**Kick-off: swing-bucket rotor for the benchtop centrifuge**

Clinical and cell-culture labs want to spin more conical tubes in one run. We need an exchangeable swing-bucket rotor with four 750 mL buckets. Plan for 3,000 sets a year at a factory cost of €700 or less.

**Load.** Two buckets are fitted out for 15 mL tubes (16.9 mm across, 120 long, 22 mm cap), at least twelve each. Two take 50 mL tubes (29.3 across, 115 long, 35 mm cap), at least six each. Samples reach 1.2 g/mL. Any bucket may carry 1 kg; only opposite buckets need match.

**Performance.** At the drive's 3,900 rpm, at least 2,800 x g at the tube tips. With 1 kg in all buckets, stress stays below a third of yield. Life is 20,000 runs.

**The centrifuge, fixed.**
- Drive cone: 32 mm at its wide end, 8 degrees a side, 30 mm long. Above it an M10 stud ends 56 mm from the wide end.
- The drive turns anticlockwise seen from above, with up to 4 N m.
- Bowl: 470 mm inside, 190 mm from floor to lid, its floor 40 mm below the cone's wide end.
- A sensor under the rotor reads four magnets on a 24 mm radius.
- Our accessory bucket cap needs a 117 mm seat and two opposite catches.

**Handling.** The user fixes the rotor with our 8 mm hexagon key and at most 10 N m. Buckets and tube holders lift out without tools and stand 121 C for 20 minutes. The rest is wiped with 70% ethanol. The set weighs at most 12 kg with empty tubes.

**Balance.** Grade G2.5 without buckets; opposite empty buckets match within 2 g.

**Our shop.** We make laboratory equipment in metal and plastics. Tooling may be paid off over several years, but bench labour is short. Heat treatment is possible only on rough parts, before cutting.

**Design reasoning**

**What 3,900 rpm does to one kilogram**

The speed is 408 rad/s, so each kilogram at 1 m radius pulls 166,800 N. I expect a bucket of about 0.66 kg. With 1 kg inside, its centre of mass runs near 0.14 m: 1.66 × 0.14 × 166,800 = 39 kN, or 19.5 kN a pivot. With 15% more, the proof load is 22.5 kN a pivot.

The second load case is less obvious. Only opposite buckets must match, so a full bucket may hang beside an empty one. The contents alone make a difference of about 11.7 kN a pivot.

**Finding room for the caps**

2,800 x g needs only 165 mm radius, but the tubes' inner ends decide. A 120 mm tube would then reach in to 45 mm from the axis, where arms between the buckets leave 38 mm either side of centre. The caps spread to 52 mm. I put the tips at 189 mm, so the caps stop at 69 mm and clear the arms by about 7 mm.

One layout is a square frame of four straight beams, each joining pivots of opposite buckets in direct tension. Its beams would cross the neighbouring buckets' openings from about 70 mm outward, and the caps swing in to 69 mm. Beam and caps would collide.

I choose four diagonal arms, each ending in a fork with one cheek for either neighbour. The swing axes lie 128 mm out. Equal buckets pull an arm with 2 × 19.5 × cos 45° = 27.6 kN; over 10.5 × 40 mm that is 66 MPa. Unequal buckets bend it: 11,700 N × 28 mm / 735 mm³ = 446 MPa, plus almost 50 MPa of pull. An aluminium 7075-T6 forging, with a least yield of about 430 MPa, would give way, so the yoke is 42CrMo4 steel.

**Pivots that cannot work loose**

Separate pins pressed into the cheeks would simplify the forging. But a cheek is only about 12 mm thick at the pivot, and the load acts 13.75 mm from its middle. In a 25 mm hole that makes 65 + 447 = about 510 MPa at the edge, well over a third of yield. The pivots are therefore part of the yoke: 25 mm across, 12 mm long, with R5 roots. An 8 mm web, thickening inward, ties the two cheeks of each fork. It also carries a bored boss.

The yoke is drop forged. Milling it from plate would start with 300 × 300 × 40 mm, or 28 kg, for a rotor body of under 6 kg. At 3,000 a year the dies serve the cost target. The parting plane runs through the pivots, with 5 degrees of draft. Heat treatment must precede cutting, so the forging is tempered to 38 HRC, which still mills and gives about 1,060 MPa yield. Bucket openings, hub seat and pivots are then milled, the journals lapped, and the yoke zinc plated and powder coated with its journals and hub seat masked.

**Buckets that hang without a latch**

Each bucket has two pads with grooves, open and flared below. The user lowers it over the pivots until the round ends bear. Its centre of mass lies below the swing axis, so it hangs upright and swings out by itself.

The same bucket in steel would weigh 0.66 × 7.85 / 2.81 = 1.84 kg. Four would take the set from about 9.9 to 14.6 kg, past the limit. I use aluminium 7075-T6, anodised. The bore is 107 mm, the wall 3 mm and the floor 9 mm. The pivots bear over 5.5 mm of groove, between their root fillet and end chamfer: 19,500 / (25 × 5.5) = 142 MPa. A button on each groove floor stops the pivot's end with 0.3 mm of play a side.

One bucket serves all four places, so 12,000 a year share one set of forging dies. The cup is aged before it is turned and milled. Lugs and rim step take the accessory cap.

**Gripping the drive cone**

A cone bored in the yoke itself would need a much deeper forging and leave bare alloy steel to be wiped. Instead a stainless 17-4PH hub is turned from aged bar and pressed in, 0.027 to 0.068 mm tight.

A captive nut of stainless 303 pulls the hub onto the cone. At 7 N m it clamps with about 3 kN, and the cone then holds roughly 20 N m against the drive's 4. If the rotor lags, it tightens the right-hand thread. On undoing, the nut rises 9 mm, its upper washer meets the aluminium hub plate, and further turning jacks the rotor off. Nut and plate are turned.

**Holding tubes at 1.7 kN each**

A full 50 mL tube weighs about 73 g and presses 0.073 × 0.14 × 166,800 = 1.7 kN into its seat. It must rest on its cone, with the tip free.

A one-piece adapter would be 98 mm tall. At 0.6 degrees of draft, a 15 mL bore drawn from the top would open by 1.5 mm over its length. I split the adapter at the height of the swing axis into two injection mouldings of thin sleeves and ribs. The base carries the thrust and is polypropylene with 30% glass; the top only guides and is plain polypropylene. The bucket's bore backs the sleeves. Tabs key the halves, and a cold-headed stainless rod holds them together and lifts them. There are 14 small places or 7 large ones.

**Bought parts and assembly**

Magnets, shim rings, M4 countersunk screws and M3 inserts are bought.

1. Press the hub into the coated yoke; glue in four magnets.
2. Drop in washer, nut and second washer; screw on the plate.
3. Balance on the hub's cone, drilling the bare bell.
4. Grease the pivots and hang a matched set of buckets.
5. Press a heated insert into each base, add the top, screw in the rod and lower the adapter in.

**Check against the brief**

- Force at the tips: met, 3,214 x g.
- Bucket volume: met, about 794 mL up to the cap's step.
- Tubes: met, 14 and 7 a bucket.
- Bowl: met. The buckets sweep 209 mm radius at mid-swing, against 235, and about 160 mm of height, against 190: 81 below the pivots and 78 above, with 95 free each way.
- Drive cone, stud, sensor and cap: met by the interface sizes.
- Drive torque: met by calculation, about 20 N m.
- Key torque: met by calculation, 7 N m.
- Third of yield, 1 kg in all buckets: missed by estimate. Pivot roots see 350 to 365 MPa against 353, and the bucket rim 165 to 176 against 430 / 3 = 143. With a forging at its least yield, 430 MPa, the bucket's factor is 2.4. Full tubes load a bucket with only about 745 g; the pivot roots then pass, but the rim, at up to 176 × 1.405 / 1.66 = 149 MPa, may not. The cheeks must be thicker behind the pivots and the rim deeper below the cap's seat, by amounts still to be worked out with 1 kg in each bucket; both add mass, for which about 2 kg is in hand. The model below has neither yet, and the forging dies for yoke and bucket must wait for both. The adapters' stress is to be tested.
- 20,000 runs: to be tested.
- Mass: about 9.9 kg, to be weighed.
- Autoclaving, ethanol and G2.5 balance: to be tested.
- Bucket match: met by sorting into sets within 1 g.
- Removal without tools: met.
- Cost: not costed. Forged blanks, one common bucket and moulded adapters serve it.

Some weak spots stay open. Unequal neighbours put roughly 490 MPa in the arms, against an estimated fatigue limit of 560. That leaves out the notch at the arms' blends, so a fatigue sum must settle the arm thickness before the yoke's dies are cut. The groove will bed in at the pivot's chamfer, which needs a rounded edge. A lug passes the yoke's inner blend with less than 0.5 mm when the end play is taken up; the lug's outer top edge must be chamfered. A bucket tipped past level by hand can slip off: it needs a stop just past level, which isn't in the model yet. Bleach attacks the buckets' finish, so the user's manual must rule it out.

design.py (build123d, millimetres) builds the pieces and their assembly, and ends with product, the parts list, where each made piece names the folder of its shop programs. Its other words: bodies: what moves as one, the first standing still; joins: how the copies of a body hold; joints: a tree, each at 0 in the pose drawn; stops: copies that meet at the end of a range; order: each copy with the way it comes from, and how far; show: about six seconds of the product at work; stands: false if it is held, hung or bolted down; mounted: what a wall, door or bench holds; spins: how it spins; part_of: the larger machine; yearly: how many are made in a year; spec: the ratings, loads, sizes and flows of such a product; tolerances: datums, sizes and fits that matter, by piece.

FILE: design.py
"""Swing-bucket rotor, 4 x 750 mL, with adapters for 15 mL and 50 mL conical tubes."""
import functools
from itertools import combinations
from math import acos, atan2, cos, degrees, dist, hypot, radians, sin, sqrt, tan

from build123d import *


# Yoke, with its eight pivots forged on; z = 0 is the plane of the pivots
PIVOT = 128  # rotor axis to a bucket's swing axis
ARM_H, ARM_W, CORE, BLEND = 40, 10.5, 32.5, 20
TOP = ARM_H / 2
CHEEK, CHEEK_R, CHEEK_ROOT, CHEEK_TIP, CROTCH_R = 70.5, 22, 85, 81, 16
WEB_EDGE, WEB_T, WEB_SLOPE, WEB_R = 159, 8, 5, 7
BOSS_AT, BOSS_D, BOSS_H, BOSS_HOLE = 144.5, 22, 22, 12
FORGE_DRAFT, FORGE_STOCK, FORGE_R = 5, 2.5, 3
PIN_D, PIN_L, PIN_ROOT, PIN_BREAK = 25, 12, 5, 1.5
SEAT_ROOM, SEAT_BREAK = 0.4, 0.7

# Hub, nut and plate; z as for the yoke
NECK_D, NECK_END, FLARE_D, FLARE_TOP, BELL_D, BELL_TOP, HUB_END = 50, -30, 53, -33, 61, -42, -56
SPIGOT_D, SPIGOT_L, SPIGOT_FIT = 40, 16, 0.06
CONE_D, CONE_L, CONE_ANGLE = 32, 30, 8  # seat for the drive cone
THROAT_D = CONE_D - 2 * CONE_L * tan(radians(CONE_ANGLE))
MAGNETS, MAGNET_AT, MAGNET_D, MAGNET_H, POCKET_D, POCKET_H = 4, 24, 6, 3, 6.2, 3.2  # rotor coding
NUT_D, NUT_TOP, KEY, KEY_DEPTH, KEY_PILOT = 14.8, 33, 8, 8, 11
STUD, STUD_PITCH, NUT_END, NUT_THREAD, NUT_DRILLED, NUT_TURNS = 10, 1.5, -12, 14, 20, 6  # for an M10 drive stud
COLLAR_D, COLLAR_H, WELL_D, NUT_HOLE = 21, 3, 22, 15.5
SHIM_ID, SHIM_OD, SHIM_T = 15, 21, 1  # DIN 988
COLLAR_Z = TOP - NUT_TURNS * STUD_PITCH - SHIM_T - COLLAR_H
WELL_FLOOR = COLLAR_Z - SHIM_T
PLATE_D, PLATE_T, CROWN_D, CROWN_H, PLATE_R = 55, 3.5, 26, 6, 1
SCREWS, SCREW_AT, SCREW_START = 3, 19.5, 105
SCREW_D, SCREW_L, SCREW_HEAD, SCREW_HOLE, SCREW_THREAD, SCREW_DRILLED = 4, 10, 9, 4.5, 8, 12  # ISO 10642

# Bucket; z = 0 is its swing axis, which runs along y
RADIUS, RPM = 189, 3900  # rated, to the tips of the swung-out tubes
TIP = PIVOT - RADIUS
FLOOR, FLOOR_R = TIP - 3, 19
BORE_R, BODY_R, BOTTOM, BOTTOM_R = 53.5, 56.5, -73, 28
WAIST_R = BODY_R + 0.1
RIM_R, RIM_Z, RIM_T, RIM_ROUND, RIM_BLEND, STEP_R, STEP_Z = 66.5, 28.5, 4, 1.5, 3, 58.5, 27
PAD, PAD_W, EAR_W, BELT_R, PAD_FOOT, PAD_BLEND, PAD_KNEE = 68.5, 46, 55, 75, -21, 15, 0
GROOVE_W, GROOVE_FLOOR, GROOVE_R, END_PLAY = PIN_D + 0.2, BODY_R + 0.2, 3, 0.3
GROOVE_Z, GROOVE_BREAK, BREAK_ANGLE = (PIN_D - GROOVE_W) / 2, PIN_ROOT - (CHEEK - PAD), 30  # clears the pivot's root
FLARE_Z, FLARE_ANGLE, FLARE_R = -4, 30, 10  # leads the pivot into the groove
BUTTON_D, BUTTON_H = 6, CHEEK - PIN_L - END_PLAY - GROOVE_FLOOR  # stop for the pivot's end
LUG_TOP, LUG_W, LUG_T, LUG_BAR, LUG_R = 47.5, 24, 5, 3.5, 3.2
WINDOW_Z, WINDOW_W, WINDOW_TOP_W, WINDOW_R, CATCH_W, CATCH_Z = 32, 34, 20, 2.2, 8, 37.5

# Adapters: a top and a base, each a cluster of sleeves in a skirt; z as for the bucket
ADAPTER_R, ADAPTER_TOP, EDGE_R, LEAD_IN = BORE_R - 0.3, 34, 1, 0.5
INDEX_AT = {15: 288, 50: 60}  # a notch near the edge, between two outer places
JOINT_Z, WAIST_Z, DRAFT = 0, 20, 0.6
DECK_T, SKIRT_T, SLEEVE_T, RIB_T, CELL_R = 3, 2.4, 2.2, 2.8, 1
SKIRT_END, FOOT_D, CUP_D = {15: -40, 50: -47}, {15: 12.5, 50: 14}, {15: 22, 50: 35}
FIN_T, FIN_PAST, GATE_FLAT = 3.2, {15: 0, 50: 17}, 0.5
TAB_W, TAB_H, TAB_T, PLAY = 12, 6, 2, 0.2
TAB_AT = {15: (0, 108, 252), 50: (0, 120, 300)}  # spaced so that the top fits one way only
ROD_D, ROD_TOP = 3, 68
ROD_PITCH, ROD_THREAD, SHANK_D, ROD_HOLE, FLANGE_D, FLANGE_H = 0.5, 6, 4, 4.4, 7, 1.5
RELIEF_D, RELIEF_Z = 2.3, JOINT_Z - 1.2  # lets the shoulder come home on the insert
INSERT_D, INSERT_L, POST_D, POST_L = 4, 6, 9, 9  # heat-set insert M3

# Standard conical tubes, "tube 15" and "tube 50", with their "hole"
TUBES = {
    15: dict(d=16.9, low_d=15.5, tip_d=4, cone=22, length=120, cap_d=22, cap_h=11, flutes=20, hole=17.2, pitch=24),
    50: dict(d=29.3, low_d=27.5, tip_d=5, cone=15, length=115, cap_d=35, cap_h=13, flutes=32, hole=30.2, pitch=36),
}
TUBE_WALL, CAP_T = 1, 1.2
SLOPE = {size: (tube["low_d"] - tube["tip_d"]) / 2 / tube["cone"] for size, tube in TUBES.items()}
OUTER_15, INNER_15, PITCH_50 = 41, 17, TUBES[50]["pitch"]

LOW = (Align.CENTER, Align.CENTER, Align.MIN)
HIGH = (Align.CENTER, Align.CENTER, Align.MAX)
LEAN, FORGE_LEAN = tan(radians(DRAFT)), tan(radians(FORGE_DRAFT))


def ring(radius, count, start=0):
    return [(radius * cos(radians(start + 360 * k / count)), radius * sin(radians(start + 360 * k / count))) for k in range(count)]


def mirrored(half):
    return half + [(-u, *rest) for u, *rest in reversed(half)]


def section(points, plane=Plane.XY):
    """A closed outline through corners (u, v) or (u, v, radius)."""
    with BuildSketch() as sketch:
        Polygon(*[p[:2] for p in points], align=None)
        for u, v, radius in [p for p in points if len(p) == 3]:
            fillet(sketch.vertices().sort_by_distance((u, v))[0], radius)
    face = sketch.face()
    return plane * (face if face.normal_at().Z > 0 else -face)


def turned(profile):
    """A body of revolution through corners (r, z) or (r, z, radius)."""
    with BuildPart() as body:
        revolve(section(profile, Plane.XZ), Axis.Z)
    return body.part


def drilled(d, depth, point=140):
    """A blind hole down from z = 0, with the point of its drill."""
    return turned([(0, 0), (d / 2, 0), (d / 2, -depth), (0, -depth - d / 2 / tan(radians(point / 2)))])


PLACES = {15: ring(OUTER_15, 10, 90) + ring(INNER_15, 4), 50: ring(PITCH_50, 6, 30) + [(0, 0)]}
ROD_AT = {15: (0, 0), 50: (-PITCH_50 / sqrt(3), 0)}
PIN_PLACES = [Rot(0, 0, 90 * k) * Pos(PIVOT, side * CHEEK) * Rot(90 * side, 0, 0) for k in range(4) for side in (1, -1)]


def gap_outline(stock=0):
    """The opening for the bucket on +x: cheek, arm, core, arm, cheek."""
    cheek, core, arm = CHEEK - stock, CORE + stock, (ARM_W / 2 + stock) * sqrt(2)
    half = [(PIVOT + 2 * CHEEK_R, cheek), (cheek + arm, cheek, BLEND - stock), (core, core - arm, BLEND - stock)]
    return half + [(x, -y, *r) for x, y, *r in reversed(half)]


def crotch(grow=0):
    """The opening between the two cheeks of the head on +x, +y."""
    end, root, tip = PIVOT + CHEEK_R + 5, CHEEK_ROOT - grow, CHEEK_TIP - grow
    return section([(end, tip), (end, end), (tip, end), (root, root, CROTCH_R + grow)])


def web():
    """The upper half of the web that ties the two cheeks of a head, with its boss."""
    near, slope = CHEEK + 8.5, tan(radians(WEB_SLOPE))
    far, edge = WEB_EDGE * sqrt(2) - near, ring(WEB_EDGE, 1, 45)[0]
    with BuildPart() as hollow:
        extrude(Pos(0, 0, -TOP) * crotch(TOP * FORGE_LEAN + 0.2), amount=TOP + WEB_T, taper=FORGE_DRAFT)
        split(bisect_by=Plane((*edge, -WEB_T / 2), z_dir=(slope, slope, -sqrt(2))))
        fillet(hollow.faces().sort_by(Axis.Z)[-1].edges().sort_by_distance((0, 0, 0))[:3], WEB_R)
        with Locations(*ring(BOSS_AT, 1, 45)):
            add(turned([(0, 0), (BOSS_D / 2 + BOSS_H / 2 * FORGE_LEAN, 0), (BOSS_D / 2, -BOSS_H / 2, 1.5), (0, -BOSS_H / 2)]), mode=Mode.SUBTRACT)
        fillet([e for e in hollow.edges(Select.LAST) if e.bounding_box().min.Z > 2 - BOSS_H / 2], 2)
    with BuildPart() as half:
        extrude(section([(near, near), (far, near), (near, far)]), amount=TOP, taper=FORGE_DRAFT)
        split(bisect_by=Plane((*edge, WEB_T / 2 + WEB_R), z_dir=(slope, slope, sqrt(2))), keep=Keep.BOTTOM)
        mirror(hollow.part, about=Plane.XY, mode=Mode.SUBTRACT)
    return half.part


@functools.cache
def yoke_forging():
    """The yoke as forged, parted in the plane of the pivots, with stock in the four openings."""
    end = PIVOT + CHEEK_R + 3
    with BuildPart() as forging:
        with BuildSketch():
            Rectangle(2 * end, 2 * end)
            with PolarLocations(0, 4):
                add([section(gap_outline(FORGE_STOCK)), crotch()], mode=Mode.SUBTRACT)
        extrude(amount=TOP, taper=FORGE_DRAFT)
        for side in (Plane.XZ, Plane.YZ):  # round ends of the cheeks
            with BuildSketch(side):
                with Locations((0, TOP - CHEEK_R)):
                    SlotCenterToCenter(2 * PIVOT, 2 * CHEEK_R)
            extrude(amount=end, both=True, mode=Mode.INTERSECT)
        fillet([e for e in forging.faces().sort_by(Axis.Z)[-1].edges() if e.length > TOP], FORGE_R)
        with PolarLocations(0, 4):
            add(web())
        mirror(about=Plane.XY)
    return forging.part


def pivot():
    r, foot = PIN_D / 2, PIN_D / 2 + PIN_ROOT + 0.5
    return turned([(0, -1), (foot, -1), (foot, 0), (r, 0, PIN_ROOT), (r, PIN_L - PIN_BREAK), (r - PIN_BREAK, PIN_L), (0, PIN_L)])


def make_yoke():
    with BuildPart() as yoke:
        add(yoke_forging())
        with BuildSketch():
            with PolarLocations(0, 4):
                add(section(gap_outline()))
        extrude(amount=ARM_H, both=True, mode=Mode.SUBTRACT)
        with Locations((0, 0, BOSS_H / 2)):
            with PolarLocations(BOSS_AT, 4, 45):
                CounterSinkHole(BOSS_HOLE / 2, BOSS_HOLE / 2 + SEAT_BREAK, BOSS_H, 90)
        with Locations((0, 0, TOP)):  # well for the nut and holes for the plate
            CounterBoreHole(NUT_HOLE / 2, WELL_D / 2, TOP - WELL_FLOOR)
            with PolarLocations(SCREW_AT, SCREWS, SCREW_START):
                Cylinder(SCREW_D / 2, SCREW_THREAD, align=HIGH, mode=Mode.SUBTRACT)
                add(drilled(3.3, SCREW_DRILLED), mode=Mode.SUBTRACT)
        with Locations(Pos(0, 0, -TOP) * Rot(180, 0, 0)):  # seat of the hub
            CounterSinkHole(SPIGOT_D / 2, SPIGOT_D / 2 + SEAT_BREAK, SPIGOT_L + SEAT_ROOM, 90)
        with Locations(*PIN_PLACES):
            add(pivot())
    return yoke.part


SPIGOT_R, SPIGOT_TOP = (SPIGOT_D + SPIGOT_FIT) / 2, SPIGOT_L - TOP
HUB_OUTSIDE = [(SPIGOT_R - 0.5, SPIGOT_TOP), (SPIGOT_R, SPIGOT_TOP - 1.5), (SPIGOT_R, -TOP), (NECK_D / 2, -TOP), (NECK_D / 2, NECK_END), (FLARE_D / 2, NECK_END),
               (FLARE_D / 2, FLARE_TOP), (BELL_D / 2, BELL_TOP), (BELL_D / 2, HUB_END + 0.5), (BELL_D / 2 - 0.5, HUB_END)]
HUB_INSIDE = [(CONE_D / 2 + 1, HUB_END), (CONE_D / 2, HUB_END + 1), (THROAT_D / 2, HUB_END + 1 + CONE_L), (THROAT_D / 2, SPIGOT_TOP)]


def make_hub():
    with BuildPart() as hub:
        add(turned(HUB_OUTSIDE + HUB_INSIDE))
        with Locations((0, 0, HUB_END)):
            with PolarLocations(MAGNET_AT, MAGNETS):
                Cylinder(POCKET_D / 2, POCKET_H, align=LOW, mode=Mode.SUBTRACT)
    return hub.part


def make_rotor_nut():
    with BuildPart() as nut:
        with Locations((0, 0, NUT_END)):
            Cylinder(NUT_D / 2, NUT_TOP - NUT_END, align=LOW)
        chamfer(nut.edges().filter_by(GeomType.CIRCLE), 0.6)
        with Locations((0, 0, COLLAR_Z)):
            Cylinder(COLLAR_D / 2, COLLAR_H, align=LOW)
        with Locations(Pos(0, 0, NUT_END) * Rot(180, 0, 0)):
            Cylinder(STUD / 2, NUT_THREAD, align=HIGH, mode=Mode.SUBTRACT)
            add(drilled(STUD - STUD_PITCH, NUT_DRILLED), mode=Mode.SUBTRACT)
        with Locations((0, 0, NUT_TOP)):
            add(drilled(KEY + 0.1, KEY_PILOT), mode=Mode.SUBTRACT)
        with BuildSketch(Plane.XY.offset(NUT_TOP)):  # socket for an 8 mm key, ISO 2936
            RegularPolygon((KEY + 0.05) / 2, 6, major_radius=False)
        extrude(amount=-KEY_DEPTH, mode=Mode.SUBTRACT)
    return nut.part


PLATE_OUTSIDE = [(CROWN_D / 2, CROWN_H, PLATE_R), (CROWN_D / 2, PLATE_T), (PLATE_D / 2, PLATE_T, PLATE_R), (PLATE_D / 2, 0)]


def make_hub_plate():
    with BuildPart() as plate:
        add(turned([(NUT_HOLE / 2, CROWN_H), *PLATE_OUTSIDE, (NUT_HOLE / 2, 0)]))
        with Locations((0, 0, PLATE_T)):
            with PolarLocations(SCREW_AT, SCREWS, SCREW_START):
                CounterSinkHole(SCREW_HOLE / 2, SCREW_HEAD / 2, counter_sink_angle=90)
    return plate.part


def tangent(radius, width):
    """Where the line from the corner of a pad's flat of this width touches a circle."""
    angle = atan2(PAD, width / 2) - acos(radius / hypot(PAD, width / 2))
    return Vector(radius * cos(angle), radius * sin(angle))


def eared(radius, width, past=0):
    """A circle, drawn out along tangents to a flat on either side, or past it."""
    x, y, _ = touch = tangent(radius, width)
    u, v, _ = Vector(width / 2, PAD) + (Vector(width / 2, PAD) - touch).normalized() * past
    with BuildSketch() as outline:
        with BuildLine():
            Polyline((x, y), (u, v), (-u, v), (-x, y))
            RadiusArc((-x, y), (-x, -y), -radius)
            Polyline((-x, -y), (-u, -v), (u, -v), (x, -y))
            RadiusArc((x, -y), (x, y), -radius)
        make_face()
    return outline.face()


BUCKET_OUTSIDE = [(0, BOTTOM), (BODY_R, BOTTOM, BOTTOM_R), (BODY_R, PAD_FOOT, PAD_BLEND), (BELT_R, PAD_KNEE)]
BUCKET_INSIDE = [(STEP_R, RIM_Z), (STEP_R, STEP_Z, 1), (BORE_R + 1, STEP_Z), (BORE_R, STEP_Z - 1), (BORE_R, FLOOR, FLOOR_R), (0, FLOOR)]
LUG = mirrored([(PAD_W / 2 + 2, RIM_Z), (PAD_W / 2, RIM_Z, LUG_R), (LUG_W / 2, LUG_TOP, LUG_R)])
WINDOW = mirrored([(CATCH_W / 2, CATCH_Z, 1), (CATCH_W / 2, LUG_TOP - LUG_BAR, WINDOW_R), (WINDOW_TOP_W / 2, LUG_TOP - LUG_BAR, WINDOW_R), (WINDOW_W / 2, WINDOW_Z, WINDOW_R)])


MOUTH_Z = PAD_FOOT - 8
GROOVE = mirrored([(GROOVE_W / 2 + (FLARE_Z - MOUTH_Z) * tan(radians(FLARE_ANGLE)), MOUTH_Z), (GROOVE_W / 2, FLARE_Z, FLARE_R), (GROOVE_W / 2, GROOVE_Z)])
BUTTON_FOOT = BUTTON_D / 2 + sqrt(GROOVE_R ** 2 - (GROOVE_R - BUTTON_H) ** 2)


def groove():
    with BuildPart() as room:  # takes a pivot, and is open and flared below
        with BuildSketch() as slot:
            add(section(GROOVE))
            with Locations((0, GROOVE_Z)):
                Circle(GROOVE_W / 2)
        extrude(amount=GROOVE_FLOOR - PAD)
        fillet(room.faces().sort_by(Axis.Z)[0].edges().sort_by(Axis.Y)[1:], GROOVE_R)
        extrude(offset(slot.face(), GROOVE_BREAK * tan(radians(BREAK_ANGLE)), kind=Kind.INTERSECTION, mode=Mode.PRIVATE), amount=-GROOVE_BREAK, taper=BREAK_ANGLE)
        with BuildSketch(Plane((0, GROOVE_Z, GROOVE_FLOOR - PAD), x_dir=(1, 0, 0), z_dir=(0, -1, 0))):
            Rectangle(BUTTON_FOOT, BUTTON_H, align=Align.MIN)
            with Locations((BUTTON_FOOT, GROOVE_R)):
                Circle(GROOVE_R, mode=Mode.SUBTRACT)
        revolve(axis=Axis((0, GROOVE_Z, 0), (0, 0, 1)), mode=Mode.SUBTRACT)
    return room.part


def make_bucket():
    with BuildPart() as bucket:
        add(turned([*BUCKET_OUTSIDE, (BELT_R, RIM_Z), *BUCKET_INSIDE]))
        with BuildPart(mode=Mode.SUBTRACT) as waist:  # the wall between the pads, up to the rim
            with BuildSketch(Plane.XY.offset(BOTTOM)):
                Circle(2 * BELT_R)
                add(eared(WAIST_R, PAD_W, 12), mode=Mode.SUBTRACT)
            extrude(amount=RIM_Z - RIM_T - BOTTOM)
            fillet(waist.faces().sort_by(Axis.Z)[-1].inner_wires()[0].edges(), RIM_BLEND)
        with BuildPart(mode=Mode.INTERSECT) as rim:
            extrude(Pos(0, 0, RIM_Z) * eared(RIM_R, EAR_W, 6), amount=RIM_Z - BOTTOM, dir=(0, 0, -1))
            fillet(rim.faces().sort_by(Axis.Z)[-1].edges(), RIM_ROUND)
            Box(2 * BELT_R, 2 * PAD, -4 * BOTTOM, mode=Mode.INTERSECT)
        for side in (1, -1):
            flat = Plane.XZ.offset(side * PAD)
            with BuildSketch(flat):  # lug for the latch of a bucket cap
                add(section([*LUG, (0, RIM_Z - 1)]))
                add(section(WINDOW), mode=Mode.SUBTRACT)
            extrude(amount=-side * LUG_T)
        with Locations(Pos(0, -PAD) * Rot(90, 0, 0), Rot(0, 0, 180) * Pos(0, -PAD) * Rot(90, 0, 0)):
            add(groove(), mode=Mode.SUBTRACT)
    return bucket.part


def tabs(size, play=0, reach=ADAPTER_R + 1):
    """The wedges by which the rim of an adapter's base keys into its top."""
    outline = mirrored([(TAB_W / 2 + play, JOINT_Z), (TAB_W / 2 - 1 + play, JOINT_Z + TAB_H + play)])
    with BuildPart() as wedges:
        for angle in TAB_AT[size]:
            extrude(section(outline, Plane.YZ.rotated((0, 0, angle)).offset(ADAPTER_R - 4)), amount=reach - ADAPTER_R + 4)
    return wedges.part


def neighbours(size):
    return [(Vector(a), Vector(b)) for a, b in combinations(PLACES[size], 2) if dist(a, b) < 1.25 * TUBES[size]["pitch"]]


def cells(size, low, high):
    """The hollows between sleeves, ribs and skirt, open below."""
    with BuildPart() as hollows:
        with BuildSketch(Plane.XY.offset(low)):
            Circle(ADAPTER_R - SKIRT_T - CELL_R)
            with Locations(*PLACES[size]):
                Circle(TUBES[size]["hole"] / 2 + SLEEVE_T + CELL_R, mode=Mode.SUBTRACT)
            for a, b in neighbours(size):  # a rib ties each sleeve to the next
                SlotArc(Edge.make_line(a, b), RIB_T + 2 * CELL_R, mode=Mode.SUBTRACT)
            offset(amount=CELL_R + (high - low) * LEAN)
        extrude(amount=high - low, taper=DRAFT)
    return hollows.part


def make_adapter_top(size):
    hole, neck = TUBES[size]["hole"] / 2, ADAPTER_TOP - LEAD_IN
    mouth = hole + (neck - WAIST_Z) * LEAN
    with BuildPart() as top:  # its sleeves reach down into the bucket, whose bore backs them at speed
        add(turned([(0, JOINT_Z), (ADAPTER_R - (ADAPTER_TOP - JOINT_Z) * LEAN, JOINT_Z), (ADAPTER_R, ADAPTER_TOP, EDGE_R), (0, ADAPTER_TOP)]))
        add([cells(size, JOINT_Z, ADAPTER_TOP - DECK_T), tabs(size, PLAY)], mode=Mode.SUBTRACT)
        with Locations(*PLACES[size]):
            add(turned([(0, JOINT_Z), (hole + (WAIST_Z - JOINT_Z) * LEAN, JOINT_Z), (hole, WAIST_Z), (mouth, neck), (mouth + LEAD_IN, ADAPTER_TOP), (0, ADAPTER_TOP)]), mode=Mode.SUBTRACT)
        with Locations(Rot(0, 0, INDEX_AT[size]) * Pos(ADAPTER_R - 5, 0, ADAPTER_TOP)):
            Box(5, 1, 0.8, mode=Mode.SUBTRACT)
        with Locations((*ROD_AT[size], ADAPTER_TOP)):
            Hole(ROD_HOLE / 2, DECK_T)
    return top.part


def seat(size):
    """The bore of a place, the cone that carries its tube, and the drain over which the tip hangs free."""
    tube = TUBES[size]
    hole, tip, neck = tube["hole"] / 2, tube["tip_d"] / 2, JOINT_Z - LEAD_IN
    shoulder = TIP + (hole - tip) / SLOPE[size]
    mouth = hole + (neck - shoulder) * LEAN
    return turned([(0, FLOOR - 1), (tip + 0.1, FLOOR - 1), (tip, TIP), (hole, shoulder), (mouth, neck), (mouth + LEAD_IN, JOINT_Z), (0, JOINT_Z)])


def make_adapter_base(size):
    top, end, slant = JOINT_Z + TAB_H, SKIRT_END[size], TAB_H * LEAN
    with BuildPart() as base:  # each tube's cone lies in a finned cup that stands on the bucket's floor
        with BuildSketch(Plane.XY.offset(end)):
            for a, b in neighbours(size):
                with Locations(Location((a + b) / 2, degrees(atan2((b - a).Y, (b - a).X)))):
                    Rectangle((b - a).length + 2 * FIN_PAST[size], FIN_T)
        extrude(amount=FLOOR - end, taper=DRAFT)
        with Locations(*[(x, y, FLOOR) for x, y in PLACES[size]]):
            Cone(FOOT_D[size] / 2, CUP_D[size] / 2, end - FLOOR, align=LOW)
        add(turned([(0, end), (BORE_R, end), (BORE_R, JOINT_Z), (0, JOINT_Z)]))
        add(turned([(0, JOINT_Z), (ADAPTER_R, JOINT_Z), (ADAPTER_R - (JOINT_Z - FLOOR) * LEAN, FLOOR), (0, FLOOR)]) & turned([(0, top), (BORE_R, top), *BUCKET_INSIDE[-2:]]), mode=Mode.INTERSECT)
        split(bisect_by=Plane((GATE_FLAT - ADAPTER_R, 0, JOINT_Z), z_dir=(1, 0, LEAN)))  # keeps the gate's scar off the bucket's bore
        add(cells(size, FLOOR, JOINT_Z - DECK_T), mode=Mode.SUBTRACT)
        add(turned([(ADAPTER_R - TAB_T, JOINT_Z), (ADAPTER_R, JOINT_Z), (ADAPTER_R - slant, top), (ADAPTER_R - TAB_T + slant, top)]) & tabs(size))
        with Locations((*ROD_AT[size], JOINT_Z)):
            Cone(POST_D / 2 - 0.1, POST_D / 2, POST_L, align=HIGH)
            CounterBoreHole(ROD_D / 2 + 0.2, INSERT_D / 2, INSERT_L, POST_L)
        with Locations(*[Location((x, y, 0), degrees(atan2(-y, -x))) for x, y in PLACES[size]]):
            add(seat(size), mode=Mode.SUBTRACT)
    return base.part


FLANGE_Z = ADAPTER_TOP + PLAY
ROD_FOOT = [(ROD_D / 2 - 0.35, JOINT_Z - ROD_THREAD), (ROD_D / 2, JOINT_Z - ROD_THREAD + 0.35), (ROD_D / 2, RELIEF_Z), (RELIEF_D / 2, RELIEF_Z), (RELIEF_D / 2, JOINT_Z)]
ROD = [(SHANK_D / 2, JOINT_Z), (SHANK_D / 2, FLANGE_Z), (FLANGE_D / 2, FLANGE_Z), (FLANGE_D / 2, FLANGE_Z + FLANGE_H), (ROD_D / 2, FLANGE_Z + FLANGE_H + 0.5),
       (ROD_D / 2, ROD_TOP - 0.35), (ROD_D / 2 - 0.35, ROD_TOP)]


def make_lifting_rod():
    with BuildPart() as rod:  # its shoulder is tightened on the insert, and its flange keeps the top on the base
        add(turned([(0, JOINT_Z - ROD_THREAD), *ROD_FOOT, *ROD, (0, ROD_TOP)]))
    return rod.part


def make_rod_insert():
    with BuildPart() as insert:
        Cylinder(INSERT_D / 2, INSERT_L, align=HIGH)
        Hole(ROD_D / 2)
    return insert.part


def make_tube(size):
    t = TUBES[size]
    tip, low, top, mouth = t["tip_d"] / 2, t["low_d"] / 2, t["d"] / 2, t["length"] - CAP_T
    outside = [(0, 0), (tip, 0), (low, t["cone"]), (top, t["length"] - t["cap_h"]), (top, mouth)]
    inside = [(top - TUBE_WALL, mouth), (low - TUBE_WALL, t["cone"] + 0.3), (tip - 0.6, TUBE_WALL), (0, TUBE_WALL)]
    return turned(outside + inside)


def make_cap(size):
    t = TUBES[size]
    top, low, r = t["length"], t["length"] - t["cap_h"], t["cap_d"] / 2
    with BuildPart() as cap:
        add(turned([(0, top), (r, top, 1), (r, low), (t["d"] / 2, low), (t["d"] / 2, top - CAP_T), (0, top - CAP_T)]))
        with BuildSketch(Plane.XY.offset(low)):  # grip flutes
            with PolarLocations(r + 1.75, t["flutes"], 180 / t["flutes"]):
                Circle(2)
        extrude(amount=t["cap_h"] - 1.5, mode=Mode.SUBTRACT)
    return cap.part


def make_plate_screw():
    with BuildPart() as screw:
        add(turned([(0, 0), (SCREW_HEAD / 2, 0), (SCREW_D / 2, (SCREW_D - SCREW_HEAD) / 2), (SCREW_D / 2, 0.4 - SCREW_L), (SCREW_D / 2 - 0.4, -SCREW_L), (0, -SCREW_L)]))
        with BuildSketch():
            RegularPolygon(1.25, 6, major_radius=False)
        extrude(amount=-1.8, mode=Mode.SUBTRACT)
    return screw.part


def make_thrust_washer():
    with BuildPart() as washer:
        Cylinder(SHIM_OD / 2, SHIM_T, align=LOW)
        Hole(SHIM_ID / 2 + 0.03)
    return washer.part


def make_magnet():
    with BuildPart() as magnet:
        Cylinder(MAGNET_D / 2, MAGNET_H, align=LOW)
        chamfer(magnet.edges().filter_by(GeomType.CIRCLE), 0.15)
    return magnet.part


# Like loads hang opposite each other; the round adapters stand at any angle in their buckets
HEIGHT = -BOTTOM
ROTOR = Pos(0, 0, HEIGHT)
BUCKETS = [ROTOR * Rot(0, 0, 90 * k) * Pos(PIVOT, 0) for k in range(4)]
LOADS = {50: {1: 0, 3: 180}, 15: {2: 28, 4: 86}}
ADAPTERS = {size: [BUCKETS[n - 1] * Rot(0, 0, turn) for n, turn in LOADS[size].items()] for size in LOADS}
STANDS = {size: [adapter * Pos(x, y, TIP) for adapter in ADAPTERS[size] for x, y in PLACES[size]] for size in LOADS}
RODS = [adapter * Pos(ROD_AT[size]) for size in LOADS for adapter in ADAPTERS[size]]

if __name__ == "__main__":
    magnet, washer, screw, bucket, insert, rod = make_magnet(), make_thrust_washer(), make_plate_screw(), make_bucket(), make_rod_insert(), make_lifting_rod()
    base, top, tube, cap = ({size: make(size) for size in TUBES} for make in (make_adapter_base, make_adapter_top, make_tube, make_cap))
    assembly = Compound(children=[
        ROTOR * make_yoke(),  # Yoke-1
        ROTOR * make_hub(),  # Hub-1
        *[ROTOR * Pos(x, y, HUB_END + POCKET_H - MAGNET_H) * magnet for x, y in ring(MAGNET_AT, MAGNETS)],  # Coding magnet
        *[ROTOR * Pos(0, 0, z) * washer for z in (WELL_FLOOR, COLLAR_Z + COLLAR_H)],  # Thrust washer
        ROTOR * make_rotor_nut(),  # Rotor nut-1
        ROTOR * Pos(0, 0, TOP) * make_hub_plate(),  # Hub plate-1
        *[ROTOR * Pos(x, y, TOP + PLATE_T) * screw for x, y in ring(SCREW_AT, SCREWS, SCREW_START)],  # Plate screw, thread lock
        *[place * bucket for place in BUCKETS],  # Bucket
        *[place * base[50] for place in ADAPTERS[50]],  # Adapter base 50
        *[place * base[15] for place in ADAPTERS[15]],  # Adapter base 15
        *[place * top[50] for place in ADAPTERS[50]],  # Adapter top 50
        *[place * top[15] for place in ADAPTERS[15]],  # Adapter top 15
        *[place * Pos(0, 0, JOINT_Z) * insert for place in RODS],  # Rod insert
        *[place * rod for place in RODS],  # Lifting rod
        *[place * tube[50] for place in STANDS[50]],  # Tube 50
        *[place * tube[15] for place in STANDS[15]],  # Tube 15
        *[place * cap[50] for place in STANDS[50]],  # Tube cap 50
        *[place * cap[15] for place in STANDS[15]],  # Tube cap 15
    ])


def copies(name, count):
    return [f"{name}-{n + 1}" for n in range(count)]


UP, DOWN, UNDONE = [0, 0, 1], [0, 0, -1], 360 * NUT_TURNS
SCREW = "Plate screw, thread lock"
BLUE, YELLOW, NAVY = "#0b4a96 anodised aluminium", "#f5a81c plastic", "#14348c plastic"
pieces = {
    # The lapped journals are masked from the powder and stay yellow zinc
    "Yoke": {"folder": "yoke", "material": "alloy steel 42CrMo4", "finish": "#d8d9d6 paint"},
    "Hub": {"folder": "hub", "material": "stainless steel 17-4PH", "finish": "stainless steel"},
    "Rotor nut": {"folder": "rotor_nut", "material": "stainless steel 303", "finish": "stainless steel"},
    "Hub plate": {"folder": "hub_plate", "material": "aluminium 6061-T6", "finish": "#1c4c8c anodised aluminium"},
    "Bucket": {"folder": "bucket", "material": "aluminium 7075-T6", "finish": BLUE},
    "Lifting rod": {"folder": "lifting_rod", "material": "stainless steel 304", "finish": "stainless steel",
                    "threads": [{"male": True, "d": ROD_D, "pitch": ROD_PITCH, "from": [0, 0, JOINT_Z - ROD_THREAD], "to": [0, 0, RELIEF_Z]}]},
    "Rod insert": {"bought": "INSERT M3x6", "material": "stainless steel 303", "finish": "stainless steel"},
    SCREW: {"bought": "ISO10642 M4x10", "material": "stainless steel A2", "finish": "stainless steel"},
    "Thrust washer": {"bought": "shim ring 15 x 21 x 1, stainless A2, DIN 988", "material": "stainless steel A2", "finish": "stainless steel", "grams": 1.3},
    "Coding magnet": {"bought": "MAGNET 6x3"},
}
bodies = {"rotor": ["Yoke-1"], "nut": ["Rotor nut-1", "Thrust washer-2"]}
joins = [["Hub-1", "Yoke-1", "press"], *[[magnet, "Hub-1", "glue"] for magnet in copies("Coding magnet", MAGNETS)]]
joints = [
    # The rotor runs anticlockwise: if it lags on its cone, it tightens this right-hand nut
    {"name": "nut", "type": "screw", "on": "rotor", "moves": "nut", "at": [0, 0, HEIGHT], "axis": UP, "pitch": STUD_PITCH, "range": [0, UNDONE], "hosted": True},
]
for n, (x, y) in enumerate(ring(1, 4), 1):
    bodies[f"bucket {n}"] = [f"Bucket-{n}"]
    joints.append({"name": f"bucket {n}", "type": "turn-slide", "on": "rotor", "moves": f"bucket {n}", "at": [PIVOT * x, PIVOT * y, HEIGHT], "axis": UP, "about": [y, -x, 0],
                   "range": {"slide": [0, 100], "turn": [-90, 90]}, "comes_out": True, "holds_by": "load"})  # no stop: tipped past level, it slips off its pivots
for size, colour, rods in ((50, NAVY, (1, 2)), (15, YELLOW, (3, 4))):
    count, ware = len(PLACES[size]), {"bought": f"conical tube {size} mL with screw cap", "prop": True}
    pieces |= {
        f"Adapter base {size}": {"folder": f"adapter_base_{size}", "material": "PP-GF30", "finish": colour},  # a full 50 mL tube presses 1.7 kN into its cup
        f"Adapter top {size}": {"folder": f"adapter_top_{size}", "material": "PP", "finish": colour},
        f"Tube {size}": {**ware, "material": "PP medical", "finish": "clear"},
        f"Tube cap {size}": {**ware, "material": "HDPE", "finish": "white plastic"},
    }
    for k, n in enumerate(LOADS[size]):
        bodies[f"adapter {n}"] = [f"Adapter base {size}-{k + 1}", f"Adapter top {size}-{k + 1}", f"Rod insert-{rods[k]}", f"Lifting rod-{rods[k]}"]
        joins.append([f"Rod insert-{rods[k]}", f"Adapter base {size}-{k + 1}", "press"])
        joints.append({"name": f"adapter {n}", "type": "slide", "on": f"bucket {n}", "moves": f"adapter {n}", "at": BUCKETS[n - 1].position, "axis": UP, "range": [0, 115], "comes_out": True})
        for i in range(k * count + 1, (k + 1) * count + 1):
            name = f"tube {size} {i}"
            bodies[name] = [f"Tube {size}-{i}", f"Tube cap {size}-{i}"]  # the cap screws off
            joints.append({"name": name, "type": "slide", "on": f"adapter {n}", "moves": name, "at": STANDS[size][i - 1].position, "axis": UP, "range": [0, 100], "comes_out": True})


def act(name, joint, curve, grip, at, hold, *by):
    return {"act": name, "joint": joint, "from": curve[0][0], "to": curve[-1][0], "grip": grip, "at": at, "hold": hold, "by": by, "curve": curve, "source": "worked"}


nut = ("Rotor nut-1", [0, 0, HEIGHT + NUT_TOP - KEY_DEPTH / 2], "Yoke-1", ["Rotor nut-1", "Thrust washer-1"], "thread of the drive stud, turned with a key")
lug = ("Bucket-1", [PIVOT, LUG_T / 2 - PAD, HEIGHT + LUG_TOP - LUG_BAR / 2], "Yoke-1", ["Bucket-1", "Yoke-1"], "grease")
knurl = ("Lifting rod-3", (RODS[2] * Pos(0, 0, ROD_TOP - 3)).position, "Bucket-2", ["Adapter base 15-1", "Bucket-2"])
caps = {size: (f"Tube cap {size}-1", (STANDS[size][0] * Pos(0, 0, t["length"] - t["cap_h"] / 2)).position, f"Adapter top {size}-1", [f"Tube {size}-1", f"Adapter base {size}-1"])
        for size, t in TUBES.items()}
acts = [
    act("rotor fix", "nut", [[UNDONE, 30], [20, 50], [10, 2500], [0, 7000]], *nut),
    act("bucket hang", "bucket 1.slide", [[40, -9.7], [0, -9.7]], *lug),
    act("adapter in", "adapter 2", [[90, -3.8], [0, -3.8]], *knurl),
    act("tube in", "tube 15 1", [[95, -0.07], [0, -0.07]], *caps[15]),
    act("tube in", "tube 50 1", [[95, -0.13], [0, -0.13]], *caps[50]),
    act("check the swing", "bucket 1.turn", [[0, 0.2], [30, 1.6], [60, 2.6], [90, 3]], "Bucket-1", [PIVOT + RIM_R, 0, HEIGHT + RIM_Z - RIM_T / 2], *lug[2:]),
    act("tube from hole", "tube 15 1", [[0, 0.07], [95, 0.07]], *caps[15]),
    act("tube from hole", "tube 50 1", [[0, 0.13], [95, 0.13]], *caps[50]),
    act("lift", "adapter 2", [[0, 3.8], [90, 3.8]], *knurl),
    act("lift", "bucket 1.slide", [[0, 9.7], [100, 9.7]], *lug),
    act("rotor release", "nut", [[0, 3500], [10, 1500], [20, 50], [UNDONE, 30]], *nut),
]

product = {
    "name": "Swing-bucket centrifuge rotor, 4 x 750 mL",
    "yearly": 3000,
    "pieces": pieces,
    "bodies": bodies,
    "joins": joins,
    "tolerances": {  # the hub's press fit, which stays tight at top speed
        "Hub": {"features": [{"at": [SPIGOT_R, 0, SPIGOT_L / 2 - TOP], "size": "js6", "ra": 0.8}]},
        "Yoke": {"features": [{"at": [SPIGOT_D / 2, 0, SPIGOT_L / 2 - TOP], "size": "H7", "ra": 0.8}]},
    },
    "joints": joints,
    "stops": [{"joint": "nut", "at": 0, "between": ["Rotor nut-1", "Thrust washer-1"]}, {"joint": "nut", "at": UNDONE, "between": ["Thrust washer-2", "Hub plate-1"]}],
    "order": [
        {"put": ["Yoke-1"]},
        {"put": ["Hub-1"], "from": DOWN, "travel": 25},
        {"put": copies("Coding magnet", MAGNETS), "from": DOWN, "travel": 10},
        {"put": ["Thrust washer-1"], "from": UP, "travel": 20},
        {"put": ["Rotor nut-1"], "from": UP, "travel": 40},
        {"put": ["Thrust washer-2"], "from": UP, "travel": 30},
        {"put": ["Hub plate-1"], "from": UP, "travel": 20},
        {"put": copies(SCREW, SCREWS), "from": UP, "travel": 25},
        {"put": copies("Bucket", 4), "from": UP, "travel": 110},
        {"put": copies("Adapter base 50", 2) + copies("Adapter base 15", 2), "from": UP, "travel": 115},  # adapters are put together on the bench
        {"put": copies("Rod insert", 4), "from": UP, "travel": 40},
        {"put": copies("Adapter top 50", 2) + copies("Adapter top 15", 2), "from": UP, "travel": 60},
        {"put": copies("Lifting rod", 4), "from": UP, "travel": 60},
        *[{"put": copies(f"Tube {size}", len(STANDS[size])) + copies(f"Tube cap {size}", len(STANDS[size])), "from": UP, "travel": 135} for size in LOADS],
    ],
    "show": [
        {"move": {"spin": 270, **{f"bucket {n}.turn": 90 for n in range(1, 5)}}, "seconds": 2},
        {"move": {"spin": 1170}, "seconds": 2.5, "steady": True},
        {"move": {"spin": 1440, **{f"bucket {n}.turn": 0 for n in range(1, 5)}}, "seconds": 2},
    ],
    "spins": {"axis": UP, "at": [0, 0, HEIGHT + HUB_END]},
    "stands": False,
    "mounted": ["Hub-1"],
    "part_of": "benchtop centrifuge",
    "spec": {
        "rpm": RPM, "rcf": 3214, "range_c": [-9, 121],  # runs to 40 C; only buckets and adapters are autoclaved, apart
        "mates": [[f"Adapter {half} {size}-1", f"tube {size} hole"] for size in TUBES for half in ("top", "base")],
        "wetted": ["Tube 15-1", "Tube 50-1", "Adapter base 15-1", "Adapter base 50-1", "Adapter top 15-1", "Adapter top 50-1", "Bucket-1"],  # all but the tubes by spills only
        "meets": ["water", "ethanol", "autoclave"],
        "loads": [{"on": "Yoke-1", "newtons": 22500, "way": ring(1, 4)[n // 2] + (0,), "at": (ROTOR * place * Pos(0, 0, PIN_L - 4.5)).position}
                  for n, place in enumerate(PIN_PLACES)],  # proof load: half of a bucket with 1 kg in it at top speed, and 15% more
        "acts": acts,
    },
}
